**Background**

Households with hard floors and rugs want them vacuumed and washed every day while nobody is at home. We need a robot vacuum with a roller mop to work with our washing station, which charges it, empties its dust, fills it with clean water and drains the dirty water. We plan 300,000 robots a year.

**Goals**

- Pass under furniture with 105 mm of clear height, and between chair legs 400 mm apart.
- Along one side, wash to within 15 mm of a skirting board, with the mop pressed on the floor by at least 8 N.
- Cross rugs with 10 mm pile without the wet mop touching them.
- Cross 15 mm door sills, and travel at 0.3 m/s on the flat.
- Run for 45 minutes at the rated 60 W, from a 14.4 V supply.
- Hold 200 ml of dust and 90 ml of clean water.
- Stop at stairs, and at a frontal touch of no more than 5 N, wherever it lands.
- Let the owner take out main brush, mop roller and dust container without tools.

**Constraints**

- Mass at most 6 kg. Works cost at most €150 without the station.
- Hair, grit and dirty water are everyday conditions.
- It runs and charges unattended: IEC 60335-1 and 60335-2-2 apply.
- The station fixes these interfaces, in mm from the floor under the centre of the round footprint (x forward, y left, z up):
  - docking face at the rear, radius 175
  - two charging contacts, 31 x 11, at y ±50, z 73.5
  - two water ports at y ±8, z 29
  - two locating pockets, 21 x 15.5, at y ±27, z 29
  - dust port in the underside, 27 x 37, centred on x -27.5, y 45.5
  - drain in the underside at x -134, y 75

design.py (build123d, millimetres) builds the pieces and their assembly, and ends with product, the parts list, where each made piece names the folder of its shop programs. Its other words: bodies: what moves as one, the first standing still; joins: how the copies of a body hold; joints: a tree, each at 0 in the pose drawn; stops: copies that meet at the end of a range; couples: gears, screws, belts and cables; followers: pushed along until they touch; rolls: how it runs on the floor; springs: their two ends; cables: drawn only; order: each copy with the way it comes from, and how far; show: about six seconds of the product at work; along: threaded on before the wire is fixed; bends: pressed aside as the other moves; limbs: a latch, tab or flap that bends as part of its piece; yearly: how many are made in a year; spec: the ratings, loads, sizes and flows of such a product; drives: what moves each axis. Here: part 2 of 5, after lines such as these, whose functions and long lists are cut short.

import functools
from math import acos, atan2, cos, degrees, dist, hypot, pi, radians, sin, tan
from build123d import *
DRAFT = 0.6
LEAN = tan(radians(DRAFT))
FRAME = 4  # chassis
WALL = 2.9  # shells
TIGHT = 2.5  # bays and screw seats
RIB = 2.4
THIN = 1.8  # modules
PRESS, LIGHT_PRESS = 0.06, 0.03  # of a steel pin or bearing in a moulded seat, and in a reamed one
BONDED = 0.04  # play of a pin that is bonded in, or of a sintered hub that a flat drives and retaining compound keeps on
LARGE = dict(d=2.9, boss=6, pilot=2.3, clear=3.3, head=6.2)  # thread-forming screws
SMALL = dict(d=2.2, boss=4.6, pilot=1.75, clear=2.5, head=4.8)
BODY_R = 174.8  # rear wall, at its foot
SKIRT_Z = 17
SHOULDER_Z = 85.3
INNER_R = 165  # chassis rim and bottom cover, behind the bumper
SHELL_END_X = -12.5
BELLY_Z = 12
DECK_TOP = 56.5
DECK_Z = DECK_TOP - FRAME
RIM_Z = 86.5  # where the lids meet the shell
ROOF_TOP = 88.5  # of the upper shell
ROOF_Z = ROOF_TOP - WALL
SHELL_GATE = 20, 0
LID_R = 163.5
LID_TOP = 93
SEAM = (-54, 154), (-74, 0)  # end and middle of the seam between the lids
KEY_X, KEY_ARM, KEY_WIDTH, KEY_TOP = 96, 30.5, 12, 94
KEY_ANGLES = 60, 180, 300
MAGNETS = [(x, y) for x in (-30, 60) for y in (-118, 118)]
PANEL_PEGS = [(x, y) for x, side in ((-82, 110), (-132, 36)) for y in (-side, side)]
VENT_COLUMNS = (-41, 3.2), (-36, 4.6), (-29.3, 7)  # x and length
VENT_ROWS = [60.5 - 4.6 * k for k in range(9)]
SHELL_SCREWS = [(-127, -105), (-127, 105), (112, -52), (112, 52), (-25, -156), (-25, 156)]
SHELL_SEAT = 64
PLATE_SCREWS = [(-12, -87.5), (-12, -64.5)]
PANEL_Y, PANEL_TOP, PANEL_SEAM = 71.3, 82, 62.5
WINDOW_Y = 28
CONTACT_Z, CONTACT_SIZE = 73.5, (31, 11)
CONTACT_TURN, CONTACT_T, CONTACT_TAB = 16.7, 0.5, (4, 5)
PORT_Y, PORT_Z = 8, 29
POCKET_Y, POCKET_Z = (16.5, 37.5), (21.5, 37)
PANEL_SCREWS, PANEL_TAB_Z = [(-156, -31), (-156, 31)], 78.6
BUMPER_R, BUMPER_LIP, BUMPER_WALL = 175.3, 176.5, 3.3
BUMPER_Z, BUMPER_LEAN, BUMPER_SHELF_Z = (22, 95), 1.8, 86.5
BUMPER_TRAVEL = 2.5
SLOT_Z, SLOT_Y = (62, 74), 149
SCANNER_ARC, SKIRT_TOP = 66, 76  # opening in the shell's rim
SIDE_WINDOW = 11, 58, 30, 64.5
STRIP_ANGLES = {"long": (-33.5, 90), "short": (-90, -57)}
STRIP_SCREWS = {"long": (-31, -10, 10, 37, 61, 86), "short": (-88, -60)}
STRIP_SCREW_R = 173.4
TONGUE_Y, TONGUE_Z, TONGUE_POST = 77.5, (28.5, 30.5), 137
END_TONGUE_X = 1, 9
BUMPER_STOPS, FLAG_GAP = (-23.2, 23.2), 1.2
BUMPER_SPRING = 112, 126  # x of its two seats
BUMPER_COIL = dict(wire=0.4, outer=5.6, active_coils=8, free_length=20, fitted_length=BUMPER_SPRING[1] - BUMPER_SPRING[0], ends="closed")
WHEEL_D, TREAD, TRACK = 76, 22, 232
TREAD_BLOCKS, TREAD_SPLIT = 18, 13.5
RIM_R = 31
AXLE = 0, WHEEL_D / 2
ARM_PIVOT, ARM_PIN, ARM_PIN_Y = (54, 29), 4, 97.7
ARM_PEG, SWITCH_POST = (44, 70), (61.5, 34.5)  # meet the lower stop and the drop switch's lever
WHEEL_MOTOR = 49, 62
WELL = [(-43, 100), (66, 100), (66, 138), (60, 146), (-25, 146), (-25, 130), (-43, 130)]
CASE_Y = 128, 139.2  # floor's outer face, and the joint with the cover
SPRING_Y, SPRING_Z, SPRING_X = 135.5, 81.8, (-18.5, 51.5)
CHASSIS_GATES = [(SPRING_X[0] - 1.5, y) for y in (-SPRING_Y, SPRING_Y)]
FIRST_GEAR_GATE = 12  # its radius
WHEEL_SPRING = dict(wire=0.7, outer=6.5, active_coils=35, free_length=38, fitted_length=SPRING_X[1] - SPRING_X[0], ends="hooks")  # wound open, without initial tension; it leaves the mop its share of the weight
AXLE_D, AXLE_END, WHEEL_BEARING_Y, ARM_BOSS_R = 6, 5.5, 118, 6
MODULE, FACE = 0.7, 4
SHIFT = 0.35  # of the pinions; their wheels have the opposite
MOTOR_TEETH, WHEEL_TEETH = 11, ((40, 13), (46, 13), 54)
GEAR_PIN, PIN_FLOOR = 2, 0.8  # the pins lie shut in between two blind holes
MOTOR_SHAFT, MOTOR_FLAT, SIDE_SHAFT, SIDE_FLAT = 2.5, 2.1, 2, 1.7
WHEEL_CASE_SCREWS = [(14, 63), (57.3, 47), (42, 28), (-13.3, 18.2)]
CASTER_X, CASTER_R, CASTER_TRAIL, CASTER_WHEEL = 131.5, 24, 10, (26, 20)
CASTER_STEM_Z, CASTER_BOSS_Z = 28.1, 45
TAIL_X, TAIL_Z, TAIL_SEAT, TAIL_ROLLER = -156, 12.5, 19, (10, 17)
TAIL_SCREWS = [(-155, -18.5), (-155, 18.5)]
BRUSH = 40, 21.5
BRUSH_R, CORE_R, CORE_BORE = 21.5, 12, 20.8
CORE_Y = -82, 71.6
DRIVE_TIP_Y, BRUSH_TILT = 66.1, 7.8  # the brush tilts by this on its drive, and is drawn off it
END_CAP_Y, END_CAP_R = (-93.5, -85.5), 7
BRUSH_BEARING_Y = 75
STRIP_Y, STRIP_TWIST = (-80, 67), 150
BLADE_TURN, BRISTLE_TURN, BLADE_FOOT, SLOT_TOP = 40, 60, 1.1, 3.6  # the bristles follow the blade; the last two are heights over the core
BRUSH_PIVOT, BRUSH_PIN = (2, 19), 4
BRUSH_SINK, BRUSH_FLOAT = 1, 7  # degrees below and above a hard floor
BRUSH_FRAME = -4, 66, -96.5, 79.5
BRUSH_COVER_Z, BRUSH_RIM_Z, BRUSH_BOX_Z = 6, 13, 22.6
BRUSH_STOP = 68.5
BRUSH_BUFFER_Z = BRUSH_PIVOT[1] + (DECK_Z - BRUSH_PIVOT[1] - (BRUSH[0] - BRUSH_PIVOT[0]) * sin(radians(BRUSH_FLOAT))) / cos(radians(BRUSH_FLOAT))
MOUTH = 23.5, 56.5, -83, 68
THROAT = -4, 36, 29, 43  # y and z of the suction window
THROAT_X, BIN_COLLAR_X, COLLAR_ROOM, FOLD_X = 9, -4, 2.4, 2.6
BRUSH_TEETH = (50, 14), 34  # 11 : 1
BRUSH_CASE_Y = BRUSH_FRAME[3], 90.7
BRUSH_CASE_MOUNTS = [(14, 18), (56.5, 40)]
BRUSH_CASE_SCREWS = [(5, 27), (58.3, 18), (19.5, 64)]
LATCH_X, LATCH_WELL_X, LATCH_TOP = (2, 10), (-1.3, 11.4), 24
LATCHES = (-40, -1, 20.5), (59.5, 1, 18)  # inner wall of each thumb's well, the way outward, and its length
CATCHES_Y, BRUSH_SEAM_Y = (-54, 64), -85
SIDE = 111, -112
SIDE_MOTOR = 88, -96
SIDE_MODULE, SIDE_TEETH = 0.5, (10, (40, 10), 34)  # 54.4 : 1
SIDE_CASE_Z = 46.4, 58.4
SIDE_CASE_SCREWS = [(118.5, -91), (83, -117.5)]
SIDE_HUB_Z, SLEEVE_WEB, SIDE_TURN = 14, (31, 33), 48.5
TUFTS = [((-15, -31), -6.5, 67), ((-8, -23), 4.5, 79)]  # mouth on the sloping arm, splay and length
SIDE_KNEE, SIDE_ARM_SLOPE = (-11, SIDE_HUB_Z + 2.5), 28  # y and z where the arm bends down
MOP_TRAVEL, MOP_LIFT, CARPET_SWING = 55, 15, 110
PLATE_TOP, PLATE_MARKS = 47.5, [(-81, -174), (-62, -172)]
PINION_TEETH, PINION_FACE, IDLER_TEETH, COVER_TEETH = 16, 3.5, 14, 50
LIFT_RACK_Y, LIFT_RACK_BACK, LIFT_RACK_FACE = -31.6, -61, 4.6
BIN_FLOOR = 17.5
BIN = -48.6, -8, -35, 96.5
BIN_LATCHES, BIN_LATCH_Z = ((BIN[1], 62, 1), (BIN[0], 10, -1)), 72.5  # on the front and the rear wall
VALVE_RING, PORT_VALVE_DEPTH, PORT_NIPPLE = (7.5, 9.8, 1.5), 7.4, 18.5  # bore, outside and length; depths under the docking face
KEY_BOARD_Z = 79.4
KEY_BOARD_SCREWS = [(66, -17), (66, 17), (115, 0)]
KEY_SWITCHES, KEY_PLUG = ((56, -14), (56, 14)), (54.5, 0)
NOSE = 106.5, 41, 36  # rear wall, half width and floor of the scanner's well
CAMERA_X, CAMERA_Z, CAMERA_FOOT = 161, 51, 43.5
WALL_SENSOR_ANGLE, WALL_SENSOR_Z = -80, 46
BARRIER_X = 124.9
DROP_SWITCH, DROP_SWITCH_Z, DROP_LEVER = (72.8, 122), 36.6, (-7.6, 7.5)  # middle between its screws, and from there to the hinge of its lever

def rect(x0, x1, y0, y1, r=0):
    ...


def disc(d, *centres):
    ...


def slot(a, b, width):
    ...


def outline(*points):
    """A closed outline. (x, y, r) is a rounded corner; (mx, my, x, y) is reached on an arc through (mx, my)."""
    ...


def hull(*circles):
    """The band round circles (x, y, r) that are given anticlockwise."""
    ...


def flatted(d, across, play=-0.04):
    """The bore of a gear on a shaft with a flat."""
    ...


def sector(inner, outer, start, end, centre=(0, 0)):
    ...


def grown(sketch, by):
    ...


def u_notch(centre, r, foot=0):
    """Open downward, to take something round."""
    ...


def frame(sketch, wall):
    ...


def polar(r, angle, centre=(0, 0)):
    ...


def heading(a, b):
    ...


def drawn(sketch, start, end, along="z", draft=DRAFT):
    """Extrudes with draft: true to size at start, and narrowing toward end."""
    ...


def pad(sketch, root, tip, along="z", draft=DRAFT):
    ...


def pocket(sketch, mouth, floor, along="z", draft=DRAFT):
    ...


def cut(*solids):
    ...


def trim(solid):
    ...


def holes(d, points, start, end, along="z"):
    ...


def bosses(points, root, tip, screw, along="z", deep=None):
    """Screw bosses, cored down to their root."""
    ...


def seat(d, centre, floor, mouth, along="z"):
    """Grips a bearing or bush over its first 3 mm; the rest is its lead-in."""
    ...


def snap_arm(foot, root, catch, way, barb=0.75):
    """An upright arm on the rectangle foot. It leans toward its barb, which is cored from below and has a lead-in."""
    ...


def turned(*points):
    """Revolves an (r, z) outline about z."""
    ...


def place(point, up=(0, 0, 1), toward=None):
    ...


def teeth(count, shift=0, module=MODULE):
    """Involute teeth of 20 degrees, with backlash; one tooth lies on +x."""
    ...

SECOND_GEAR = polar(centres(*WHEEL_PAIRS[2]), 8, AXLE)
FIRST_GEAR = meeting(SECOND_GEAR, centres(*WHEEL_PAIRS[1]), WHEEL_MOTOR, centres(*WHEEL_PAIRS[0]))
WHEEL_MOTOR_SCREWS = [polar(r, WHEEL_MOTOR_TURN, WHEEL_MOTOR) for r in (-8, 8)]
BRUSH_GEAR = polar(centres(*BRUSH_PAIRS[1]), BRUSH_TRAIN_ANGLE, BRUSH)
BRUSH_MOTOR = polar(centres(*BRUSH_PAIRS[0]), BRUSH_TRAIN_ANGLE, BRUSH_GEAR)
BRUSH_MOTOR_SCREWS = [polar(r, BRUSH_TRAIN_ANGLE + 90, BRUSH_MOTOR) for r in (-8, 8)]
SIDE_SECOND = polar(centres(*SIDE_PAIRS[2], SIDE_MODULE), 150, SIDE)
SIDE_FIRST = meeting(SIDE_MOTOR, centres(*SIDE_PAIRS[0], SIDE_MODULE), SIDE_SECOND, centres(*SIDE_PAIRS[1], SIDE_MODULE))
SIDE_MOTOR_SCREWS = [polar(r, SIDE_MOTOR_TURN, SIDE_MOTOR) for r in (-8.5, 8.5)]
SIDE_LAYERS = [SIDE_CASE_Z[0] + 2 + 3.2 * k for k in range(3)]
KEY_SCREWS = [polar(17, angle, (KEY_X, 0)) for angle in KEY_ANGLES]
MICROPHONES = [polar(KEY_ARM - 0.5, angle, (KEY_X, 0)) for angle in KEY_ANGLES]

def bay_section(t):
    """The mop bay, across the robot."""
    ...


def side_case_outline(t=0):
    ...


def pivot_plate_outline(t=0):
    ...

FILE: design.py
def make_pivot_plate():
    with BuildPart() as plate:
        pad(pivot_plate_outline() + rect(-10, BRUSH_PIVOT[0] + BRUSH_PIN / 2 + 0.1, -99.8, -97.6), BELLY_Z, BELLY_Z + WALL, draft=0)
        pad(disc(7, *PLATE_SCREWS), BELLY_Z + 1, BIN_FLOOR - TIGHT, draft=0)
        pad(rect(BRUSH_PIVOT[0] - BRUSH_PIN / 2 - 0.1, BRUSH_PIVOT[0] + BRUSH_PIN / 2 + 0.1, -99.8, -97.9), BELLY_Z + WALL, BRUSH_PIVOT[1] - BRUSH_PIN / 2 - 0.1)
        holes(SMALL["head"], PLATE_SCREWS, BELLY_Z, BELLY_Z + 1.7)
        holes(SMALL["clear"], PLATE_SCREWS, BELLY_Z, BIN_FLOOR)
    return plate.part


def wall_r(z):
    return BODY_R - LEAN * (z - SKIRT_Z)


def vent_holes():
    return [drawn(slot((x - length / 2 + 1.55, z), (x + length / 2 - 1.55, z), 3.1) if length > 4 else disc(length, (x, z)), -175, -164, "y", 1) for x, length in VENT_COLUMNS for z in VENT_ROWS]


def panel_outline(t=0):
    y = PANEL_Y + t
    return outline((-y - 0.7, SKIRT_Z - 1), (y + 0.7, SKIRT_Z - 1), (y, PANEL_TOP + t, 4), (-y, PANEL_TOP + t, 4))


def make_upper_shell(cored=True):
    ends = lambda t: outline((-180, -180), (SHELL_END_X - 3.3 - t, -180), (SHELL_END_X + 8 - t, -160), (SHELL_END_X + 8 - t, 160), (SHELL_END_X - 3.3 - t, 180), (-180, 180))
    with BuildPart() as shell:
        add(turned((150, SKIRT_Z), (BODY_R, SKIRT_Z), (wall_r(SHOULDER_Z), SHOULDER_Z, 1.2), (LID_R + 2.4, ROOF_TOP - 0.2), (LID_R + 1.5, ROOF_TOP - 0.2), (LID_R + 0.7, RIM_Z - 0.6), (150, RIM_Z - 0.6)))
        trim(drawn(ends(0), SKIRT_Z, 95))
        add(turned((0, DECK_TOP + 0.3), (INNER_R + 0.2, DECK_TOP + 0.3), (INNER_R - 0.15, RIM_Z - 0.3), (160, RIM_Z - 0.3), (148, ROOF_TOP), (0, ROOF_TOP)))
        cut(turned((0, 10), (162.9, 10), (162.1, ROOF_Z - 2.4), (159.7, ROOF_Z - 2.4), (147.7, ROOF_Z), (0, ROOF_Z)))
        cut(turned((160, 10), (wall_r(10) - WALL, 10), (wall_r(82.6) - WALL, 82.6), (LID_R + 2, 84.8), (160, ROOF_Z - 2.4)) & drawn(ends(WALL), 10, 95))
        pocket(disc(2 * INNER_R + 2.4), 10, DECK_TOP + 0.3)
        pocket(rect(-170, SHELL_END_X - 8, -170, 170) & disc(2 * INNER_R + 2.4), 10, SKIRT_TOP)
        pocket(sector(150, 170, -SCANNER_ARC, SCANNER_ARC), DECK_Z, SKIRT_TOP)
        pocket(Rot(0, 0, WALL_SENSOR_ANGLE) * rect(150, 170, -17.7, 29), DECK_Z, 62.5)
        pocket(sector(160, wall_r(10) - WALL + 1.1, 124, 134), 10, PLATE_TOP + MOP_LIFT)  # clears the mop when it is drawn in
        pocket(bay_section(0), -180, -100, "y", 0)
        pocket(panel_outline(0.2), -180, -140, "x", 0)
        for point in SHELL_SCREWS:
            bosses([point], ROOF_Z + (0.5 if hypot(*point) < 148 else -0.8), SHELL_SEAT + 2, LARGE, deep=13)
        bosses(KEY_BOARD_SCREWS, ROOF_Z + 0.5, KEY_BOARD_Z + 1.6, SMALL)
        bosses(PANEL_SCREWS, ROOF_Z - 1, PANEL_TAB_Z, SMALL, deep=6.2)
        for angle in range(-45, 46, 10):
            add(Rot(0, 0, angle) * (drawn(rect(131, INNER_R - 2, -0.9, 0.9), ROOF_Z + 0.3, SKIRT_TOP + 1)))  # stiffen the rim over the scanner's slot
        holes(4.4, PANEL_PEGS, ROOF_TOP + 1, ROOF_Z - 1)
        pad(disc(8.6, *MAGNETS), ROOF_Z + 0.5, ROOF_Z - 0.4, draft=0)
        holes(6, MAGNETS, ROOF_TOP, ROOF_TOP - 2)
        pocket(rect(BIN[0] - 0.8, BIN[1] + 4.5, BIN[2] - 1, BIN[3] + 1, 3), ROOF_TOP + 1, ROOF_Z - 1, draft=0)
        for x, y, way in BIN_LATCHES:
            pocket(rect(x, x + 3.2 * way, y - 7, y + 7), ROOF_TOP + 1, ROOF_Z - 1, draft=0)
        holes(4.1, MICROPHONES, ROOF_Z - 1, ROOF_Z + 1.5)
        holes(1.5, MICROPHONES, ROOF_Z, ROOF_TOP)
        pocket(rect(-69, -57, LIFT_RACK_Y - 5, LIFT_RACK_Y + MOP_TRAVEL + 8, 2), ROOF_TOP + 1, ROOF_Z - 1, draft=0)  # the lift rack rises into it
        pocket(disc(6, *CHASSIS_GATES), ROOF_Z, ROOF_Z + 0.8)  # over the stubs of the chassis's sprues
        holes(SMALL["clear"], KEY_SCREWS, ROOF_TOP + 1, ROOF_Z - 1)
        holes(SMALL["head"], KEY_SCREWS, ROOF_TOP - 2, ROOF_Z - 1)
        holes(5, [KEY_SWITCHES[0], (KEY_X, 0)], ROOF_TOP + 1, ROOF_Z - 1)
        pocket(Pos(*KEY_SWITCHES[1]) * rect(-6.5, 6.5, -9, 9, 4.5), ROOF_TOP, ROOF_Z, draft=40)  # a fingertip reaches the power switch
        if cored:
            cut(*vent_holes())
    return shell.part


def dome():
    return turned((0, LID_TOP), (4, LID_TOP), (75, LID_TOP - 0.4, 149, LID_TOP - 1.6), (158, LID_TOP - 2.7, LID_R, RIM_Z + 1.2), (LID_R, RIM_Z - 0.2), (LID_R - 2.6, RIM_Z - 0.2),
                  (155.5, LID_TOP - 5.1, 149, LID_TOP - 4.3), (0, LID_TOP - 4.3))


def seam_side(way):
    """The plan ahead of the seam (1) or behind it (-1)."""
    (x, y), (middle, _) = SEAM
    x, middle = x + 0.2 * way + 4.4, middle + 0.2 * way
    return outline((x, -y - 16), (middle, 0, x, y + 16), (180 * way, y + 16), (180 * way, -y - 16))


def key_outline(t=0):
    with BuildSketch() as star:
        with Locations((KEY_X, 0)):
            with PolarLocations(KEY_ARM / 2, 3, KEY_ANGLES[0]):
                SlotCenterToCenter(KEY_ARM, KEY_WIDTH + 2 * t)
        fillet(star.vertices().sort_by_distance((KEY_X, 0, 0))[:3], 10 - t)
    return star.sketch


def make_main_lid():
    with BuildPart() as lid:
        add(dome())
        pad(disc(8.6, *MAGNETS), LID_TOP - 2.6, ROOF_TOP, draft=0)
        trim(drawn(seam_side(1), 80, 100, draft=1))
        holes(6, MAGNETS, ROOF_TOP, ROOF_TOP + 2)
        pocket(key_outline(0.6), 95, 85)
        pocket(rect(-68.5, -59, LIFT_RACK_Y - 4, LIFT_RACK_Y + MOP_TRAVEL + 4, 2), ROOF_TOP, ROOF_TOP + 2.2)  # over the lift rack
        pocket(disc(14, KEY_SWITCHES[1]), ROOF_TOP, ROOF_TOP + 1.6)  # over the power switch
        pocket(disc(9, SHELL_GATE), ROOF_TOP, ROOF_TOP + 0.8)  # over the stub of the shell's sprue
    return lid.part


def make_rear_top_panel():
    with BuildPart() as panel:
        add(dome())
        trim(drawn(seam_side(-1), 80, 100, draft=1))
        cut(turned((0, ROOF_TOP), (147, ROOF_TOP), (145, LID_TOP - 3.6), (75, LID_TOP - 2.5, 4, LID_TOP - 2.1), (0, LID_TOP - 2.1)) & drawn(Pos(-2.5, 0) * seam_side(-1), 80, 100, draft=1))
        pad(disc(16, *PANEL_PEGS), LID_TOP - 2.1, ROOF_TOP, draft=0)  # lands for adhesive tape
        pad(disc(3.6, *PANEL_PEGS), ROOF_TOP, ROOF_TOP - 2.6, draft=5)
    return panel.part


def make_key_trim():
    with BuildPart() as key:
        pad(key_outline(), ROOF_TOP, KEY_TOP, draft=2)
        fillet(key.edges().group_by(Axis.Z)[-1], 1.4)
        pocket(key_outline(-1.6), ROOF_TOP, KEY_TOP - 1.6, draft=2)
        bosses(KEY_SCREWS, KEY_TOP - 1, ROOF_TOP, SMALL, deep=4.6)
        holes(1.4, MICROPHONES, KEY_TOP, ROOF_TOP)
    return key.part


def rear_skin(outer, inner, low=SKIRT_Z, high=PANEL_TOP + 1):
    """A layer of the rear wall, between two depths under its face."""
    return turned((wall_r(low) - inner, low), (wall_r(low) - outer, low), (wall_r(high) - outer, high), (wall_r(high) - inner, high))


def contact_place(side):
    way = 180 - side * CONTACT_TURN
    return place((*polar(wall_r(CONTACT_Z) - 1, way), CONTACT_Z), (*polar(1, way), 0), (*polar(1, way + 90), 0))


def dock_window_outline(t=0):
    return rect(-WINDOW_Y - t, WINDOW_Y + t, PANEL_SEAM + 0.6 - t, PANEL_TOP - 1.4 + t, max(0.6 + t, 0.5))


def panel_screw_holes():
    return [drawn(disc(SMALL["clear"], *PANEL_SCREWS), PANEL_TAB_Z + 1, PANEL_TAB_Z - 2.5, draft=0)]

def make_dock_panel(cored=True):
    bore, shoulder = VALVE_RING[1] / 2, PORT_VALVE_DEPTH + 1
    with BuildPart() as panel:
        add(rear_skin(0, WALL, SKIRT_Z - 2))
        trim(drawn(panel_outline() & rect(-80, 80, SKIRT_Z, 90), -156, -178, "x"))
        cut(turned((wall_r(PANEL_SEAM) - 0.4, PANEL_SEAM), (180, PANEL_SEAM - 4), (180, PANEL_SEAM + 4)))
        cut(rear_skin(-1, 1.3) & drawn(dock_window_outline(0.25), -176, -165, "x"))
        pocket(dock_window_outline(-3) + rect(0, WINDOW_Y + 0.2, 69, 75), -176, -165, "x")  # with room for the window's gate
        for side in (-1, 1):
            mouth = rect(side * POCKET_Y[0], side * POCKET_Y[1], *POCKET_Z, 1)
            add(drawn(grown(mouth, 1.7), -175, -161.5, "x", 3) & turned((0, 0), (wall_r(0) - 1, 0), (wall_r(90) - 1, 90), (0, 90)))
            pocket(mouth, -175, -163.3, "x", 3)
            port = place((-wall_r(PORT_Z), side * PORT_Y, PORT_Z), (1, 0, 0))
            add(port * turned((0, 1.5), (7.6, 1.5), (6.8, 3.5), (6.6, shoulder + 1), (5, shoulder + 4.9), (2.1, shoulder + 5.1), (1.9, PORT_NIPPLE), (0, PORT_NIPPLE)))
            cut(port * turned((0, -1), (7.7, -1), (bore + 0.1, 2.4), (bore, shoulder), (3.4, shoulder), (3.2, shoulder + 3.2), (1.1, shoulder + 3.6), (1, PORT_NIPPLE + 1), (0, PORT_NIPPLE + 1)))  # with room for the valve's lips
            wide, high = CONTACT_SIZE
            cut(contact_place(side) * drawn(rect(-wide / 2 - 0.2, wide / 2 + 0.2, -high / 2 - 0.2, high / 2 + 0.2, 2.2), 0, 3, draft=-20))
            y = contact_place(side).position.Y
            for edge in (-1, 1):
                pocket(rect(y - 5, y + 5, CONTACT_Z + edge * (high / 2 + 0.15), CONTACT_Z + edge * (high / 2 - 1.05)), -171, -158, "x")
        for x, y in PANEL_SCREWS:
            pad(rect(y - 4, y + 4, PANEL_TAB_Z - 2, PANEL_TAB_Z + 0.12), -170, x + 3.4, "x")
        if cored:
            cut(*panel_screw_holes())
    return panel.part


def make_dock_window():
    with BuildPart() as window:
        add(rear_skin(0, 1.25))
        trim(drawn(dock_window_outline(), -170, -176, "x"))
    return window.part


def make_contact():
    """A plate with a solder tab folded back at its top and bottom edge."""
    (wide, high), (tab, deep), t = CONTACT_SIZE, CONTACT_TAB, CONTACT_T
    root = high / 2 - 1.2
    with BuildPart() as contact:
        pad(rect(-wide / 2, wide / 2, -high / 2, high / 2, 2), 0, t, draft=0)
        for edge in (-1, 1):
            pocket(rect(-tab / 2 - 1, tab / 2 + 1, edge * root, edge * high, 0.4), 0, t, draft=0)
            section = [(root - t, t), (root + 2 * t, t, 2 * t), (root + 2 * t, -deep), (root + t, -deep), (root + t, 0, t), (root - t, 0)]
            pad(outline(*[(edge * y, *rest) for y, *rest in section]), -tab / 2, tab / 2, "x", 0)
    return contact.part


def bumper_openings():
    """The scanner's slot with the camera's bay under it, and the wall sensor's window."""
    low, high = SLOT_Z
    half = [(44, 38.5, 5), (58, low - 0.4, 12), (SLOT_Y, low - 0.4, 5.5), (SLOT_Y, high + 0.4, 5.5)]
    front = outline(*half, *[(-y, z, r) for y, z, r in half[::-1]])
    return drawn(front, 178, 80, "x"), drawn(rect(*SIDE_WINDOW, 3.5), -179, -157, "y", 2)


def make_bumper(cored=True):
    low, top = BUMPER_Z
    r, shelf = lambda z: BUMPER_R - tan(radians(BUMPER_LEAN)) * (z - 27), BUMPER_SHELF_Z
    with BuildPart() as bumper:
        add(turned((r(low) - BUMPER_WALL, low), (BUMPER_LIP, low), (BUMPER_LIP - 0.05, low + 3), (BUMPER_R, 27), (r(top - 3), top - 3), (r(top) - 0.5, top - 1.2, r(top) - 1.5, top),
                   (r(top) - 2.3, top), (r(top) - 2.45, shelf), (INNER_R, shelf), (INNER_R, shelf - THIN), (r(shelf - THIN) - BUMPER_WALL, shelf - THIN)))
        pocket(disc(2 * INNER_R + 1, (BUMPER_TRAVEL, 0)), shelf, shelf - THIN, draft=0)  # room for its travel
        for angle in sum(STRIP_SCREWS.values(), ()):
            add(Rot(0, 0, angle) * (drawn(rect(169, 175, -3.3, 3.3), shelf - 1, low, draft=0.55) & turned((171, low), (174.5, low), (172, shelf), (169.4, shelf))))
            pocket(disc(SMALL["pilot"], polar(STRIP_SCREW_R, angle)), low, low + 7.6)
        trim(drawn(outline((-1.5, 19), (180, 19), (180, top + 0.8), (6, top + 0.8), (1.4, top - 2, -0.8, top - 7)), -180, 180, "y", 0))
        notch = outline((-34, low - 2), (34, low - 2), (18, 49, 4), (-18, 49, 4))
        cut(Rot(0, 0, heading((0, 0), SIDE)) * drawn(notch, 160, 180, "x", 0))
        if cored:
            cut(*bumper_openings())
    return bumper.part


def strip_screws(which):
    return [polar(STRIP_SCREW_R, angle) for angle in STRIP_SCREWS[which]]


def bumper_strip(which, sides, ends):
    """Closes the gap under the bumper; its tongues reach into the chassis and guide it."""
    top, (low, high) = BUMPER_Z[0], TONGUE_Z
    with BuildPart() as strip:
        pad(sector(168.2, BUMPER_R + 0.7, *STRIP_ANGLES[which]), top, top - 2.6, draft=2)
        reaches = [rect(BUMPER_SPRING[1], 160, s * TONGUE_Y - 6, s * TONGUE_Y + 6) for s in sides] + [rect(*END_TONGUE_X, s * 158.5, s * 175) for s in ends]
        for reach in reaches:
            add(drawn(reach & disc(341), top, high) - drawn(disc(336.4), top, low))
        for side in sides:
            y = side * TONGUE_Y
            pocket(slot((TONGUE_POST, y), (TONGUE_POST + BUMPER_TRAVEL - 0.2, y), 5.42), high + 1, low - 1, draft=0)
            pad(rect(BUMPER_SPRING[1] - 4, BUMPER_SPRING[1] + 1, y - 1.6, y + 1.6), low, high, draft=0)  # peg of the spring
            pad(rect(BARRIER_X + FLAG_GAP, BARRIER_X + 7.3, y - 1, y + 1), high - 1, DECK_TOP - 5.5)  # flag of the light barrier
        holes(2.9, strip_screws(which), top - 3, top + 0.1)
    return strip.part


def make_long_bumper_strip():
    return bumper_strip("long", (-1, 1), (1,))


def make_short_bumper_strip():
    return bumper_strip("short", (), (-1,))


def make_scanner_window():
    """Dark; it hangs from the shell's rim, behind the bumper's slot."""
    with BuildPart() as window:
        pad(sector(INNER_R - 2.2, INNER_R, 0.2 - SCANNER_ARC, SCANNER_ARC - 0.2), SKIRT_TOP, DECK_TOP + 0.3)
        pocket(rect(150, 170, -NOSE[1] + 2, NOSE[1] - 2), DECK_TOP, CAMERA_Z + 9.5)
        pocket(disc(26, SIDE), DECK_TOP, SIDE_CASE_Z[1] + THIN + 0.4)
    return window.part


def make_side_window():
    low, high = SIDE_WINDOW[2:]
    with BuildPart() as window:
        pad(sector(INNER_R + 0.8, INNER_R + 2.3, WALL_SENSOR_ANGLE - 7, WALL_SENSOR_ANGLE + 12), low + 1.5, high + 1, draft=0)
        trim(drawn(rect(SIDE_WINDOW[0] - 1, SIDE_WINDOW[1] + 2, low + 1.6, high + 0.9, 2), -150, -170, "y"))
    return window.part


def make_camera_window():
    with BuildPart() as window:
        pad(rect(-37, 37, -9, 9, 3), 0, 1.5, draft=0)
        pocket(frame(rect(-13, 13, -5, 5, 4), 1), 1.5, 1.3, draft=0)
    return window.part


# Gears and gear cases


def spur(count, shift, low, high, bore, module=MODULE):
    """A ring of teeth."""
    return drawn(teeth(count, shift, module) - disc(bore), low, high, draft=0)


def compound_gear(wheel, pinion, module=MODULE, face=FACE, gap=0.4):
    rim, hub, bore = module * (wheel - 3.2) / 2 - 1.7, module * (pinion + 3.4) / 2 + 0.3, GEAR_PIN / 2 + 0.075
    with BuildPart() as gear:
        add(turned((bore, 0), (hub, 0), (hub, face / 4), (rim, face / 4), (rim, face * 3 / 4), (hub, face * 3 / 4), (hub, face), (bore, face)))
        add([spur(wheel, -SHIFT, 0, face, 2 * rim, module), spur(pinion, SHIFT, face, 2 * face + gap, 2 * bore, module)])
    return gear.part


def gear_box(shape, floor, joint, along, wall=THIN, room=None):
    """An open case that is widest at the joint with its cover."""
    with BuildPart() as box:
        pad(shape, joint, floor, along)
        pocket(grown(room or shape, -wall), joint, floor + wall, along)
    return box.part


def make_first_wheel_gear():
    return compound_gear(*WHEEL_TEETH[0])


def make_second_wheel_gear():
    """Sintered, like the axle gear, for at a stall the last stage bears 42 N a tooth; its oil-filled bronze runs on the pin."""
    wheel, pinion = WHEEL_TEETH[1]
    with BuildPart() as gear:
        add([spur(wheel, -SHIFT, 0, FACE, GEAR_PIN + 0.1), spur(pinion, SHIFT, FACE, 2 * FACE + 0.4, GEAR_PIN + 0.1)])
    return gear.part


def make_axle_gear():
    bore = AXLE_D - 0.03  # on the axle's knurl
    with BuildPart() as gear:
        add(spur(WHEEL_TEETH[2], -SHIFT, 0, FACE, bore))
        pad(disc(11) - disc(bore), FACE, 2 * FACE + 0.4, draft=0)
    return gear.part


def make_motor_pinion():
    with BuildPart() as pinion:
        pad(teeth(MOTOR_TEETH, SHIFT), 0, FACE, draft=0)
        pocket(flatted(MOTOR_SHAFT, MOTOR_FLAT), 0, FACE, draft=0)
    return pinion.part


def make_rack_pinion():
    """Sintered, for the flat of the lift motor's shaft bears 115 MPa at a stall."""
    with BuildPart() as pinion:
        pad(teeth(PINION_TEETH), 0, PINION_FACE, draft=0)
        pocket(flatted(3, 2.5, BONDED), 0, PINION_FACE, draft=0)  # for an N20's shaft
    return pinion.part


# Drive wheels


def make_wheel_hub():
    with BuildPart() as hub:
        pad(disc(2 * RIM_R), 0, TREAD)
        pocket(disc(2 * RIM_R - 2 * FRAME), TREAD, FRAME)
        pad(disc(11.5), 2, 11.5)
        pad(disc(8), 11, 13, draft=0)  # bears on the bearing's inner ring
        with PolarLocations(0, 6):
            pad(rect(5, RIM_R - 1.5, -RIB / 2, RIB / 2), 2, 11)
        for end in (0, 13):
            pocket(disc(AXLE_END - 0.08), 6.5, end, draft=-DRAFT)
    return hub.part


def tread_block():
    """One block, with three fine grooves across it."""
    r, half = WHEEL_D / 2, 0.3 * 360 / TREAD_BLOCKS
    points, step = [polar(r - 3, -half - 1), polar(r, -half)], half / 2
    for groove in (-step, 0, step):
        points += [polar(r, groove - step / 2) + polar(r, groove - 0.65), polar(r - 0.35, groove), polar(r, groove + 0.65)]
    return outline(*points, polar(r, half - step / 2) + polar(r, half), polar(r - 3, half + 1))


def make_tyre(cored=True):
    """Its two rows of blocks stand in line, so that the edge of a sill drops in between them."""
    with BuildPart() as tyre:
        for face in (0, TREAD):
            pad(disc(WHEEL_D - 4.4), TREAD_SPLIT, face)
            with PolarLocations(0, TREAD_BLOCKS, 180 / TREAD_BLOCKS):  # drawn standing on a block
                pad(tread_block(), TREAD_SPLIT, face)
            with PolarLocations(RIM_R + 2.4, 2 * TREAD_BLOCKS):
                pocket(slot((0, -0.9), (0, 0.9), 1.8), face, abs(face - 3), draft=0)
        if cored:
            pocket(disc(2 * RIM_R), 0, TREAD)
    return tyre.part


def axle_profile():
    """Knurled at the wheel and under the gear; the collar bears on the bearing."""
    end, r = AXLE_END / 2, AXLE_D / 2
    return [(0, 0), (end - 0.5, 0), (end, 0.5), (end, 12), (r, 12), (r, 17), (4, 17), (4, 18.5), (r, 18.5), (r, 32.3), (2, 32.8), (2, 37), (1.6, 37.4), (0, 37.4)]


def make_axle():
    with BuildPart() as axle:
        add(turned(*axle_profile()))
    return axle.part


def arm_outline():
    return hull((*AXLE, 22.5), (*ARM_PIVOT, 6), (*WHEEL_MOTOR, 13), (*FIRST_GEAR, 17.6))


def make_left_wheel_case():
    floor, joint = CASE_Y
    inboard = WELL[0][1] + 0.5
    with BuildPart() as case:
        add(gear_box(arm_outline() + disc(6.2, WHEEL_CASE_SCREWS[-1]) + slot(SWITCH_POST, ARM_PIVOT, 5.7), floor, joint, "y", 2, arm_outline()))
        bosses(WHEEL_CASE_SCREWS, floor + 1, joint, SMALL, "y", deep=8)
        pad(disc(9.6, ARM_PIVOT), floor + 1, inboard, "y")
        pad(disc(5.4, SWITCH_POST) + slot(SWITCH_POST, ARM_PIVOT, 2), floor + 1, DROP_SWITCH[1] + DROP_LEVER[1] - 22.4, "y")
        pad(disc(18.4, AXLE), floor + 1, WHEEL_BEARING_Y - 1.2, "y")
        x, z = SPRING_X[1], SPRING_Z
        lug = outline((x + 0.1, 72), (x + 4.4, 71), (x + 3.2, z + 0.6), (x + 4.6, z + 1.4), (x + 4.4, z + 2.8), (x, z + 2.8, 0.5))
        pad(lug - grown(arm_outline(), -1), joint, SPRING_Y - 1.5, "y")  # takes the spring's hook, under a barb
        pad(disc(5, FIRST_GEAR, SECOND_GEAR), floor + 1, floor + 2.3, "y", 0)
        pocket(disc(5.8, ARM_PIVOT), floor + 2.1, inboard + 4, "y")
        pocket(disc(2.6, SWITCH_POST), joint, floor - 2, "y")
        pocket(disc(ARM_PIN + 0.12, ARM_PIVOT), inboard + 4, inboard, "y", -DRAFT)
        seat(13, AXLE, WHEEL_BEARING_Y, floor + 2.1, "y")  # 686 bearing
        holes(11.2, [AXLE], 110, floor, "y")
        pocket(disc(8.2, WHEEL_MOTOR) + disc(2.8, *WHEEL_MOTOR_SCREWS), floor - 1, floor + 2.5, "y", 0)
        holes(GEAR_PIN - PRESS, [FIRST_GEAR, SECOND_GEAR], floor + PIN_FLOOR, floor + 2.5, "y")
    return case.part


def make_left_wheel_cover():
    joint, outboard = CASE_Y[1], WELL[3][1] - 0.6
    with BuildPart() as cover:
        pad(arm_outline() + disc(6.2, WHEEL_CASE_SCREWS[-1]), joint, joint + THIN, "y", 0)
        pad(disc(2 * ARM_BOSS_R, AXLE) + disc(8.6, ARM_PIVOT) + (disc(6, ARM_PEG) - disc(2.6, ARM_PEG)), joint + THIN, outboard, "y")
        pad(disc(8, ARM_PIVOT), joint, joint - 1.5, "y", 0)  # spigot in the case
        pad(disc(5, FIRST_GEAR, SECOND_GEAR), joint, joint - 0.3, "y", 0)
        pocket(disc(2 * FIRST_GEAR_GATE + 3, FIRST_GEAR) - disc(2 * FIRST_GEAR_GATE - 3, FIRST_GEAR), joint, joint + 0.4, "y")  # the stub of the gear's gate runs in it
        seat(8, AXLE, joint + 4, joint, "y")  # bush
        holes(5, [AXLE], joint, joint + 5, "y")
        pocket(disc(ARM_PIN + 0.12, ARM_PIVOT), outboard, joint - 1.5, "y", -DRAFT)
        pad(disc(5, FIRST_GEAR, SECOND_GEAR), joint + 1, joint + THIN + 1.2, "y", 0)
        holes(GEAR_PIN + 0.1, [FIRST_GEAR, SECOND_GEAR], joint - 1, joint + THIN + 0.1, "y")
        holes(SMALL["clear"], WHEEL_CASE_SCREWS, joint, 150, "y")
    return cover.part


def mirrored(piece):
    with BuildPart() as other_hand:
        add(piece)
        mirror(about=Plane.XZ, mode=Mode.REPLACE)
    return other_hand.part


def make_right_wheel_case():
    return mirrored(make_left_wheel_case())


def make_right_wheel_cover():
    return mirrored(make_left_wheel_cover())


def coil(spring):
    with BuildPart() as envelope:
        pad(disc(spring["outer"]) - disc(spring["outer"] - 2 * spring["wire"]), 0, spring["fitted_length"], draft=0)
    return envelope.part


def make_wheel_spring():
    return coil(WHEEL_SPRING)


def make_bumper_spring():
    return coil(BUMPER_COIL)


# Caster and tail roller


def caster_pin_hole():
    return drawn(disc(3 - PRESS, (-CASTER_TRAIL, CASTER_WHEEL[0] / 2)), CASTER_R + 2, -CASTER_R - 2, "y", 0)


def wheel_arch(t):
    (d, wide), x = CASTER_WHEEL, -CASTER_TRAIL
    axis, r = (x, d / 2), d / 2 + 1.2 + t
    arch = outline((x + r + 0.3, 0), polar(r, 1, axis), polar(r, 90, axis) + polar(r, 179, axis), (x - r - 0.3, 0))
    return drawn(arch, -20, 20, "y", 0) & drawn(rect(-30, 10, -wide / 2 - 0.7 - t, wide / 2 + 0.7 + t), 0, 32)


def make_caster_fork(cored=True):
    bowl = lambda t: turned((0, 9 + t), (5, 9 + t), (16.5 - t * 0.5, 13.2 + t * 0.9, CASTER_R - 0.2 - t, 25), (CASTER_R - t, 33.5), (0, 33.5))
    with BuildPart() as fork:
        add(bowl(0))
        cut(bowl(2) - wheel_arch(THIN))
        for side in (-1, 1):
            add(drawn(rect(-CASTER_TRAIL - 3.2, -CASTER_TRAIL + 3.2, side * 10, side * 14.2, 1), 16, 10) - (bowl(2) - wheel_arch(THIN)))
        pad(disc(8.9), 17, NOSE[2])
        cut(wheel_arch(0))
        pocket(disc(6.4), 15, CASTER_STEM_Z)
        holes(3.92, [(0, 0)], 20, NOSE[2])
        if cored:
            cut(caster_pin_hole())
    return fork.part


def make_caster_wheel():
    r, half = CASTER_WHEEL[0] / 2, CASTER_WHEEL[1] / 2
    with BuildPart() as wheel:
        add(turned((0, -half), (r - 2, -half), (r, 0, r - 2, half), (0, half)))
        for end in (-half, half):
            pocket(disc(2 * r - 7) - disc(7), end, end / 10)
        for end in (-half, half):
            pocket(disc(3.15), 0, end, draft=-DRAFT)
    return wheel.part


def caster_stem_profile():
    """Headed, and knurled where it sits in the fork; the groove takes a DIN 6799 clip."""
    groove = CASTER_BOSS_Z - CASTER_STEM_Z + 0.15
    return [(0, -1.2), (3, -1.2), (3, 0), (2, 0), (2, groove), (1.6, groove), (1.6, groove + 0.65), (2, groove + 0.65), (2, groove + 1.9), (1.7, groove + 2.2), (0, groove + 2.2)]


def make_caster_stem():
    with BuildPart() as stem:
        add(turned(*caster_stem_profile()))
    return stem.part


def tail_pin_hole():
    return drawn(disc(2 - PRESS, (0, TAIL_Z)), 15, -15, "y", 0)


def make_tail_bracket(cored=True):
    feet = [(x - TAIL_X, y) for x, y in TAIL_SCREWS]
    with BuildPart() as bracket:
        pad(rect(-10, 10, -13.2, 13.2, 4), TAIL_SEAT, TAIL_Z - 2.3)
        trim(drawn(outline((-11, TAIL_Z + 2.5), (-3, TAIL_Z - 2.3), (3, TAIL_Z - 2.3), (11, TAIL_Z - 0.6), (11, 30), (-11, 30)), -20, 20, "y", 0))
        pad(rect(-10, 10, -13.2, 13.2, 4) + slot(*feet, 8), TAIL_SEAT, TAIL_SEAT + 2, draft=0)
        pocket(rect(-6.4, 6.4, -TAIL_ROLLER[1] / 2 - 0.8, TAIL_ROLLER[1] / 2 + 0.8, 0.5), 5, TAIL_SEAT - 0.6)
        bosses(feet, TAIL_SEAT + 1, TAIL_SEAT + 8.5, LARGE, deep=8.5)
        if cored:
            cut(tail_pin_hole())
    return bracket.part


def make_tail_roller():
    r, half = TAIL_ROLLER[0] / 2, TAIL_ROLLER[1] / 2
    with BuildPart() as roller:
        add(turned((1.2, -half), (r - 0.5, -half), (r, 0, r - 0.5, half), (1.2, half), (1.08, 0)))
    return roller.part


# Main brush


def deck_section(t):
    """Across the brush chamber and the box behind it, grown by t."""
    r = BRUSH_R + 0.5 + t
    top = BRUSH_BOX_Z + t
    return outline((BRUSH_FRAME[0] + 2.6 - t, BRUSH_RIM_Z), (BRUSH[0] + r + 0.12, BRUSH_RIM_Z), polar(r, 1, BRUSH), polar(r, 90, BRUSH) + (BRUSH[0] - (r**2 - (top - BRUSH[1]) ** 2) ** 0.5, top),
                   (BRUSH_FRAME[0] + 2.72 - t, top))


def deck_room(t):
    x0, x1, y0, y1 = BRUSH_FRAME
    left, right, low, high = THROAT
    with BuildPart() as room:
        add(drawn(deck_section(t), y0 - 1, y1 + 1, "y", 0))
        throat = outline((THROAT_X + 1.6 - t - 0.15, BRUSH_RIM_Z), (37, BRUSH_RIM_Z), (36, high + 0.3 + t), (THROAT_X + 1.6 - t + 0.15, high + 0.3 + t))
        add(drawn(throat, -45, 45, "y", 0) & drawn(rect(0, 50, left - 0.7 - t, right + 0.7 + t), BRUSH_RIM_Z, 50))
        trim(drawn(rect(x0 - 1, x1, y0 + 1.8 - t, y1 - 1.6 + t), BRUSH_RIM_Z, 50))
    return room.part


def brush_housing_holes():
    """The suction window, the pivot pin's hole, and the pilots of the gear case's screws."""
    x0, x1, y0, y1 = BRUSH_FRAME
    return ([drawn(rect(THROAT[0] + 0.5, THROAT[1] - 0.5, THROAT[2], THROAT[3] - 0.5, 2), THROAT_X - 1, THROAT_X + 2.5, "x")],
            [drawn(disc(BRUSH_PIN + BONDED, BRUSH_PIVOT), y0 - 1, y0 + 7, "y", 0)], [drawn(disc(SMALL["pilot"], *BRUSH_CASE_MOUNTS), y1 + 1, y1 - 6, "y", 0)])


def make_brush_housing(cored=True):
    x0, x1, y0, y1 = BRUSH_FRAME
    (low_x, low_z), (high_x, high_z) = BRUSH_CASE_MOUNTS
    with BuildPart() as housing:
        add(deck_room(1.6))
        pad(rect(high_x - 2.6, high_x + 2.6, y1 - 7.5, y1 - 0.25), 30, high_z + 2.6)
        pad(rect(60, x1 - 1.4, y0 + 12, y1), BRUSH_RIM_Z, BRUSH_RIM_Z + 2, draft=0)  # ledge for the cover's front catches
        tip, low = BRUSH_STOP + 1.5, BELLY_Z + WALL + (BRUSH_STOP + 1.5 - BRUSH_PIVOT[0]) * sin(radians(BRUSH_SINK))
        pad(outline((60, BRUSH_RIM_Z), (x1 - 0.8, BRUSH_RIM_Z), (x1, low), (tip, low), (tip, low + 2.8), (60, low + 2.8)), -92, -88, "y", 0)  # lands on the bottom cover
        pad(rect(BRUSH[0] - 4, BRUSH[0], -60.9, -59.1), 43, BRUSH_BUFFER_Z)  # meets the deck when the brush is pushed up
        with BuildPart(mode=Mode.SUBTRACT):
            add(deck_room(0))
            pocket(rect(BRUSH_PIVOT[0] - 4, BRUSH_PIVOT[0] + 3.6, y0, y0 + 8.5), BRUSH_BOX_Z + 1, BRUSH_PIVOT[1] - 3.4)
            pocket(rect(low_x - 2.6, low_x + 2.6, y1 - 7.5, y1), BRUSH_BOX_Z + 1, low_z - 2.6)
            pocket(rect(BRUSH[0] - 25, BRUSH[0] + 25, END_CAP_Y[1] - 2.2, END_CAP_Y[1] + 0.1), 46, BRUSH_RIM_Z)  # bulkhead behind the end cap
            for y, way, length in LATCHES:  # walls the latches off from the suction
                pocket(rect(x0, LATCH_WELL_X[1] + 1.6, y - 2.1 * way, y + (length + 1.6) * way), BRUSH_BOX_Z + 1, BRUSH_RIM_Z)
        with BuildPart(mode=Mode.SUBTRACT):
            for r, ys in ((10.3, (y1 - 3, y1 + 1)), (END_CAP_R + 0.1, (END_CAP_Y[1] - 3, END_CAP_Y[1] + 1))):
                pad(u_notch(BRUSH, r), *ys, "y", 0)
            for y, way, length in LATCHES:
                pad(rect(*LATCH_WELL_X, y - 0.6 * way, y + 9 * way), BRUSH_BOX_Z + 2, BRUSH_RIM_Z + 2)
                pad(rect(LATCH_WELL_X[0] + 0.3, LATCH_WELL_X[1] - 0.3, y - 0.3 * way, y + 6.4 * way), BRUSH_RIM_Z, BRUSH_RIM_Z + 2, draft=0)  # leaves the barb's ledge
                pad(rect(*LATCH_WELL_X, y + 10.5 * way, y + length * way), BRUSH_RIM_Z, BRUSH_BOX_Z)
        if cored:
            cut(*sum(brush_housing_holes(), []))
    return housing.part


def thumb_latch(y, way):
    """A spring like an upturned U. The barb is on its free leg, which comes down to the thumb; 3 N and 1.5 mm let it go."""
    floor, catch, top = BRUSH_COVER_Z, BRUSH_RIM_Z + 2.05, LATCH_TOP
    section = [(-0.2, floor), (1.5, floor), (1.68, top - 1.6, 1.2), (4.55, top - 1.6, 1.2), (4.73, floor + 0.6), (6.15, floor + 0.6), (6.25, catch), (7.1, catch), (7.09, catch + 0.6),
               (6.2, catch + 2.6), (6.13, top, 2.8), (0.05, top, 2.8)]
    return drawn(outline(*[(y + way * out, *rest) for out, *rest in section]), LATCH_X[0] - 1, LATCH_X[1] + 1, "x", 0) & drawn(rect(*LATCH_X, y - 9, y + 9), floor, top + 1)


def make_brush_cover():
    x0, x1, y0, y1 = BRUSH_FRAME
    floor = BRUSH_COVER_Z
    with BuildPart() as cover:
        pad(rect(x0 + 1, x1, y0 + 0.2, y1, 1), BRUSH_RIM_Z, floor)
        trim(drawn(outline((x0, floor + 1), (x0 + 4, floor), (x1 - 5, floor), (x1 + 1, floor + 3), (x1 + 1, 30), (x0, 30)), y0 - 1, y1 + 1, "y", 0))
        pocket(rect(x0 + 2.7, x1 - 3.8, y0 + 1.9, y1 - 1.7), BRUSH_RIM_Z, floor + 2.2)
        pocket(rect(BRUSH[0] - 6, BRUSH[0] + 6, y1 - 3, y1 + 1), BRUSH_RIM_Z, BRUSH_RIM_Z - 1.8, draft=0)  # clears the drive's bearing
        pad(rect(MOUTH[0] - 5, MOUTH[0] - 3.4, MOUTH[2], MOUTH[3]), floor + 1, floor + 4)  # scoop
        pad(rect(BRUSH[0] - 6, BRUSH[0] + 6, END_CAP_Y[0] + 3, END_CAP_Y[0] + 4.8), floor + 1, BRUSH[1] - END_CAP_R - 0.1)
        for x, y, way in ((19, y0 + 1.9, 1), (54, y0 + 1.9, 1), (19, y1 - 1.7, -1), (54, y1 - 1.7, -1)):  # locate it in the housing
            pad(rect(x - 0.2, x + 9, y - way, y + way * 1.5), floor + 1, BRUSH_RIM_Z)
            pad(rect(x, x + 7.95, y, y + way * 1.2), BRUSH_RIM_Z, BRUSH_RIM_Z + 1.5, draft=0)
        for y, way, length in LATCHES:
            pad(rect(x0 + 2, LATCH_WELL_X[1] + 1.6, y - 1.2 * way, y + (length + 1.5) * way), floor + 1.2, BRUSH_RIM_Z)
            pocket(rect(LATCH_WELL_X[0] + 0.2, LATCH_WELL_X[1], y + 0.4 * way, y + length * way), BRUSH_RIM_Z, floor - 0.5)
            add(thumb_latch(y, way))
            pocket(outline((4.8, y - 2 * way), (7.2, y - 2 * way), (6, y - 4.2 * way)), floor, floor + 0.3, draft=0)  # shows the way to press
        pocket(rect(x0 + 4.5, x1 - 5.5, BRUSH_SEAM_Y - 0.4, BRUSH_SEAM_Y + 0.4), floor, floor + 0.3, draft=0)
        for y in CATCHES_Y:
            pocket(rect(x1 - 2.4, x1 - 1.2, y - 4.5, y + 4.5), BRUSH_RIM_Z, floor, draft=-DRAFT)
            add(snap_arm((x1 - 1.2, x1, y - 4, y + 4), BRUSH_RIM_Z, BRUSH_RIM_Z + 2.05, (-1, 0)))
        cut(drawn(rect(*MOUTH, 4), floor, floor + 1, draft=0), drawn(rect(*MOUTH, 4), floor + 0.9, floor + 2.3, draft=-55))
    return cover.part


def make_brush_lip():
    """Closes the gap behind the mouth, and leads the dirt up."""
    x, top = MOUTH[0], BRUSH_COVER_Z
    with BuildPart() as lip:
        pad(outline((x - 7, top), (x - 7, top - 1.2), (x - 2.6, top - 1.2), (x + 1.6, 1), (x + 2.6, 1.9), (x - 0.8, top)), MOUTH[2] + 1, MOUTH[3] - 1, "y", 0)
    return lip.part


def felt(length, width):
    with BuildPart() as piece:
        pad(rect(-length / 2, length / 2, -width / 2, width / 2, 0.8), 0, 1.5, draft=0)
    return piece.part


def make_felt_strip():
    return felt(40, 4)


def make_felt_pad():
    return felt(6, 9.5)


def make_bellows():
    """Of 40 Shore A, with one deep fold, so that the deck floats against 1 N at the brush. Its lip slides on the bin's collar."""
    left, right, low, high = THROAT
    lip = BIN_COLLAR_X - 0.45
    outside = [(lip, 2, 2), (lip + 1.6, 2, 2), (lip + 1.7, 1.45, 1.45), (FOLD_X - 4.8, 1.45, 1.45), (FOLD_X - 0.3, 6.6, 4), (FOLD_X + 0.3, 6.6, 4), (FOLD_X + 4.8, 1.45, 1.45),
               (THROAT_X - 1.2, 1.45, 1.45), (THROAT_X - 1.1, 2, 2), (THROAT_X + 0.05, 2, 2)]
    inside = [(lip, 0.6, 0.6), (FOLD_X - 4.4, 0.6, 0.6), (FOLD_X, 5.65, 3.1), (FOLD_X + 4.4, 0.6, 0.6), (THROAT_X + 0.05, 0.6, 0.6)]
    with BuildPart() as bellows:
        for rows, mode in ((outside, Mode.ADD), (inside, Mode.SUBTRACT)):
            loft([Plane.YZ.offset(x) * rect(left - out, right + out, low - down, high + out, 2.5 + down) for x, out, down in rows], ruled=True, mode=mode)
    return bellows.part


def brush_case_outline():
    x0, x1, *_ = BRUSH_FRAME
    return outline((x0 + 0.5, 6.5, 3), (x1 - 1.5, 6.5, 3), (x1 - 1.5, 38, 6), (30, 73, 10), (12, 68, 8), (x0 + 1.5, 28, 5))

def make_brush_gear_case():
    floor, joint = BRUSH_CASE_Y
    with BuildPart() as case:
        add(gear_box(brush_case_outline(), floor, joint, "y"))
        bosses(BRUSH_CASE_SCREWS, floor + 1, joint, SMALL, "y", deep=8)
        pad(disc(20.2, BRUSH), floor + 1, BRUSH_BEARING_Y - 1.2, "y")
        seat(16, BRUSH, BRUSH_BEARING_Y, joint, "y")  # 688 bearing
        holes(13.6, [BRUSH], BRUSH_BEARING_Y, BRUSH_BEARING_Y - 2, "y")
        pocket(disc(10.2, BRUSH_MOTOR) + disc(2.8, *BRUSH_MOTOR_SCREWS) + disc(SMALL["clear"], *BRUSH_CASE_MOUNTS), floor, floor + 2, "y", 0)
        pad(disc(5, BRUSH_GEAR), floor + 1, floor + 2.15, "y", 0)
        holes(GEAR_PIN - PRESS, [BRUSH_GEAR], floor + PIN_FLOOR, floor + 3, "y")
    return case.part


def make_brush_gear_cover(reamed=True):
    joint = BRUSH_CASE_Y[1]
    with BuildPart() as cover:
        pad(brush_case_outline(), joint, joint + THIN, "y", 0)
        pad(disc(8, BRUSH_PIVOT), joint, WELL[0][1] - 2.7, "y")
        pad(disc(7, BRUSH_MOTOR) + disc(5, BRUSH_GEAR), joint + 1, joint + THIN + 1, "y", 0)
        holes(BRUSH_PIN - (LIGHT_PRESS if reamed else 0.5), [BRUSH_PIVOT], joint, WELL[0][1], "y")
        holes(4, [BRUSH_MOTOR], joint, joint + 1.4, "y")
        pocket(disc(GEAR_PIN + 0.1, BRUSH_GEAR) + disc(SMALL["clear"], *BRUSH_CASE_SCREWS), joint, joint + THIN, "y", 0)
    return cover.part


def make_brush_gear():
    return compound_gear(*BRUSH_TEETH[0])


def hexagon(across_flats):
    return outline(*[polar(across_flats / 2 / cos(radians(30)), 60 * k) for k in range(6)])


def make_brush_drive():
    """Gear, journal and the hexagon that turns the brush; z = 0 is the shoulder on the bearing."""
    with BuildPart() as drive:
        add(turned((0, 5), (4.015, 5), (4.015, 0), (5.2, 0), (5.2, -1.8), (8.7, -1.8), (8.7, -4.2), (0, -4.2)))
        pad(hexagon(6.9), 5, BRUSH_BEARING_Y + 5 - DRIVE_TIP_Y)
        pocket(disc(3.4), -4.2, 14)
        add(spur(BRUSH_TEETH[1], -SHIFT, -1.8, -1.8 - FACE, 17.4))
    return drive.part


def brush_core_cores():
    """The socket grips the tip of the drive's hexagon alone; its mouth flares, so that the brush tilts."""
    low, high = CORE_Y
    floor, land = DRIVE_TIP_Y - 0.7, DRIVE_TIP_Y + 2.5
    face = lambda y, way: drawn(disc(2 * CORE_R + 4), y + way, y, "y", 0)
    return ([face(low, -1), drawn(disc(CORE_BORE), low, floor - 2.4, "y")],
            [face(high, 1), drawn(hexagon(7.2), land, high, "y", -13), drawn(hexagon(7.2), land, floor, "y"), drawn(disc(2 * CORE_R - 4.4) - disc(12.6), high, floor + 0.4, "y", 1)])


def make_brush_core(cored=True):
    with BuildPart() as core:
        pad(disc(2 * CORE_R), *CORE_Y, "y", 0)
        if cored:
            cut(*[core for end in brush_core_cores() for core in end[1:]])
    return core.part


def twisted(section):
    """Winds round the core."""
    return Solid.extrude_linear_with_rotation(section.face(), (0, 0, 0), (0, 0, STRIP_Y[1] - STRIP_Y[0]), STRIP_TWIST)


def bristle_section(tip):
    """A backing that is wider than the bristles' root."""
    floor, neck = CORE_R + BLADE_FOOT, CORE_R + SLOT_TOP - 1.1
    half = [(floor, 1.7), (neck - 0.4, 1.7), (neck, 1.1), (neck + 1.3, 1.1), (BRUSH_R - 0.1, tip / 2)]
    return outline(*half, *[(r, -aside) for r, aside in half[::-1]])


def make_brush_blade(cored=True):
    """Both blades, moulded onto the core in one piece: each has a broad foot with the T-slot of a bristle strip, and a hoop at each end ties them."""
    foot, length, core = CORE_R + BLADE_FOOT, STRIP_Y[1] - STRIP_Y[0], disc(2 * CORE_R)
    blade = outline((CORE_R - 1, -1.5), (BRUSH_R, -0.6), (BRUSH_R - 0.2, 0.6), (CORE_R - 1, 1.5))
    holder = Rot(0, 0, BRISTLE_TURN) * (outline((CORE_R - 2, -3.1), (CORE_R + SLOT_TOP, -2.6), (CORE_R + SLOT_TOP, 2.6), (CORE_R - 2, 3.1)) - grown(bristle_section(2.2), -0.05))
    half = sector(CORE_R - 2, foot, -20, BRISTLE_TURN - 11) + sector(CORE_R - 2, foot, BRISTLE_TURN + 11, BRISTLE_TURN + 22) + blade + holder
    section, hoops = half + Rot(0, 0, 180) * half, (disc(2 * (CORE_R + SLOT_TOP + 0.5)), disc(2 * foot - 0.2))
    with BuildPart() as blades:
        add([twisted(face) for face in (section - core if cored else section + core).faces()])
        pad(hoops[0] - core if cored else hoops[0], 0, CORE_Y[0] - STRIP_Y[0], draft=0)  # shuts the slots
        pad(hoops[1] - core if cored else hoops[1], length, length + 2.5, draft=0)
        if not cored:
            pad(core, length + 2.5, CORE_Y[1] - STRIP_Y[0], draft=0)
    return blades.part


def make_bristle_strip():
    with BuildPart() as strip:
        add(twisted(bristle_section(4)))
    return strip.part


def bearing_plug(outer, deep, flange):
    """Closes a tube, and holds a 684 bearing."""
    with BuildPart() as plug:
        pad(disc(flange), -1.5, 0, draft=0)
        pad(disc(outer), 0, deep)
        pocket(disc(outer - 3.6) - disc(12.6), deep, 0.3)
        seat(9, (0, 0), 2.5, -1.5)
        pocket(disc(7.4), deep, 2.5)
    return plug.part


def make_brush_plug():
    return bearing_plug(CORE_BORE - 0.04, 6, 2 * CORE_R)


def make_brush_end_cap():
    """Lies in the bulkhead's notch; z = 0 is its outer face."""
    length = END_CAP_Y[1] - END_CAP_Y[0]
    with BuildPart() as cap:
        pad(disc(2 * END_CAP_R), length + 0.5, 0)
        pad(disc(2 * END_CAP_R + 8), length + 0.5, length + 1.6, draft=0)
        pad(disc(5.8), length + 1.5, length + 2, draft=0)
        pocket(disc(2 * END_CAP_R - 3.4) - disc(7.4), 0, length - 0.3)
        holes(4 - PRESS, [(0, 0)], length - 5.5, length + 2)
        pocket(disc(3), 0, length)
    return cap.part


# Side brush


def side_ears():
    return side_case_outline() + slot(SIDE_CASE_SCREWS[0], SIDE_SECOND, 6.4) + slot(SIDE_CASE_SCREWS[1], SIDE_SECOND, 6.4)


def make_side_gear_case():
    floor, joint = SIDE_CASE_Z
    with BuildPart() as case:
        pad(side_ears(), joint, DECK_TOP, draft=3)
        pad(side_case_outline(0.2), DECK_TOP, floor, draft=1)
        pocket(side_case_outline(1.6), joint, floor + THIN)
        pad(disc(5, SIDE_FIRST), floor + 1, SIDE_LAYERS[1] - 0.15)
        pad(disc(11.4, SIDE), floor, SLEEVE_WEB[1] + 0.3)
        pocket(disc(7.3, SIDE), floor + THIN, SLEEVE_WEB[1], draft=0.5)
        pocket(disc(6.2, SIDE_MOTOR) + disc(2.2, *SIDE_MOTOR_SCREWS), floor, SIDE_LAYERS[1], draft=0)
        holes(GEAR_PIN - PRESS, [SIDE_FIRST, SIDE_SECOND], floor + PIN_FLOOR, SIDE_LAYERS[1])
        holes(SMALL["clear"], SIDE_CASE_SCREWS, DECK_TOP, joint)
    return case.part


def make_side_gear_lid():
    joint = SIDE_CASE_Z[1]
    with BuildPart() as lid:
        pad(side_ears(), joint, joint + THIN, draft=0)
        pad(disc(5, SIDE_FIRST), joint, joint - 0.45, draft=0)
        pad(disc(4, SIDE_SECOND), joint, SIDE_LAYERS[2] - 0.05)
        holes(GEAR_PIN + 0.1, [SIDE_FIRST, SIDE_SECOND], joint - 4, joint + THIN - PIN_FLOOR)
        holes(SMALL["clear"], SIDE_CASE_SCREWS, joint, joint + THIN)
    return lid.part


def make_side_gear():
    return compound_gear(*SIDE_TEETH[1], SIDE_MODULE, 3, gap=0.2)


def make_side_pinion():
    with BuildPart() as pinion:
        pad(teeth(SIDE_TEETH[0], SHIFT, SIDE_MODULE), 0, 7.5, draft=0)
        pocket(flatted(SIDE_SHAFT, SIDE_FLAT), 0, 7.5, draft=0)
    return pinion.part


def make_side_shaft():
    gear = SIDE_LAYERS[0]
    with BuildPart() as shaft:
        pad(teeth(SIDE_TEETH[2], -SHIFT, SIDE_MODULE), gear, gear + 2.6, draft=0)
        pad(disc(7.1), gear, SLEEVE_WEB[1], draft=0.5)
        pad(hexagon(5.7), SLEEVE_WEB[1], SIDE_HUB_Z + 5)
        pocket(disc(3.2), gear + 2.6, SLEEVE_WEB[0] - 3)
        pocket(disc(SMALL["pilot"]), SIDE_HUB_Z + 5, SLEEVE_WEB[0])
    return shaft.part


def make_side_sleeve():
    """Keeps hair off the shaft."""
    low, high = SLEEVE_WEB
    with BuildPart() as sleeve:
        pad(disc(24), low - 7, SIDE_CASE_Z[0] - 0.6)
        pocket(disc(20.4), SIDE_CASE_Z[0], high)
        pocket(disc(20.8), low - 7, low)
        pocket(hexagon(5.8), low, high, draft=0)
    return sleeve.part


def tuft_mouths():
    """In the brush's own frame the arm slopes down toward -y, and its sockets open toward -x."""
    return [(x, *polar(y - SIDE_KNEE[0], SIDE_ARM_SLOPE, SIDE_KNEE)) for (x, y), *_ in TUFTS]


def tuft_holes():
    return [drawn(disc(3, (y, z)), x, x + 5.5, "x", 0) for x, y, z in tuft_mouths()]


def make_side_brush(cored=True):
    (x1, y1), (x2, y2) = [mouth for mouth, *_ in TUFTS]
    (knee, widest), half, root = SIDE_KNEE, 2.9, 3.5
    arm = outline((x1, y1 + half), (x1, y1 - half), (x1 + 8, y1 - half), (root - 0.6, y1 + 3.4, root + half, knee - 3), (root + half, -5), (root - half, -5), (root - half, knee - 3),
                  (root - 3.4, y2 + 5.6, x2 + 6.5, y2 + half), (x2, y2 + half), (x2, y2 - half), (x2 + 3, y2 - half), (x2 + 3, y1 + half))
    bend, mitre = Axis((0, knee, widest), (1, 0, 0)), Plane((0, knee, widest), z_dir=(0, *polar(1, SIDE_ARM_SLOPE / 2)))
    with BuildPart() as level:
        for face in (2.2, -2.2):
            pad(arm, widest, widest + face, draft=SIDE_ARM_SLOPE + 3)
    with BuildPart() as brush:
        add([level.part.split(mitre, Keep.TOP), level.part.rotate(bend, SIDE_ARM_SLOPE).split(mitre, Keep.BOTTOM)])
        add(turned((0, SIDE_HUB_Z), (5.5, SIDE_HUB_Z), (8.1, SIDE_HUB_Z + 0.7, 10, widest), (9.7, SLEEVE_WEB[0]), (0, SLEEVE_WEB[0])))
        pocket(disc(16.4) - disc(9.2), SLEEVE_WEB[0], widest + 0.5)
        pocket(hexagon(5.8), SLEEVE_WEB[0], SIDE_HUB_Z + 5)
        holes(SMALL["clear"], [(0, 0)], 0, SIDE_HUB_Z + 5)
        holes(SMALL["head"], [(0, 0)], 0, SIDE_HUB_Z + 2)
        if cored:
            cut(*tuft_holes())
    return brush.part


def tuft(which):
    """A bundle of bristles that fans out and droops to the floor; its root lies along z."""
    (_, splay, length), root_z = TUFTS[which], tuft_mouths()[which][2]
    aside = -length * tan(radians(splay))
    with BuildPart() as bundle:
        for z, x, y, wide, high in ((0, 0, 0, 3.6, 3.4), (length * 0.4, aside * 0.3, 3.8 - root_z, 5, 2.6), (length * 0.7, aside * 0.65, 1.9 - root_z, 7.5, 2.2), (length, aside, 1.2 - root_z, 11.5, 2)):
            with BuildSketch(Plane.XY.offset(z)):
                with Locations((x, y)):
                    Ellipse(wide / 2, high / 2)
        loft()
        pad(disc(3), 0, -5.5, draft=0)
    return bundle.part


def make_outer_tuft():
    return tuft(0)


def make_inner_tuft():
    return tuft(1)
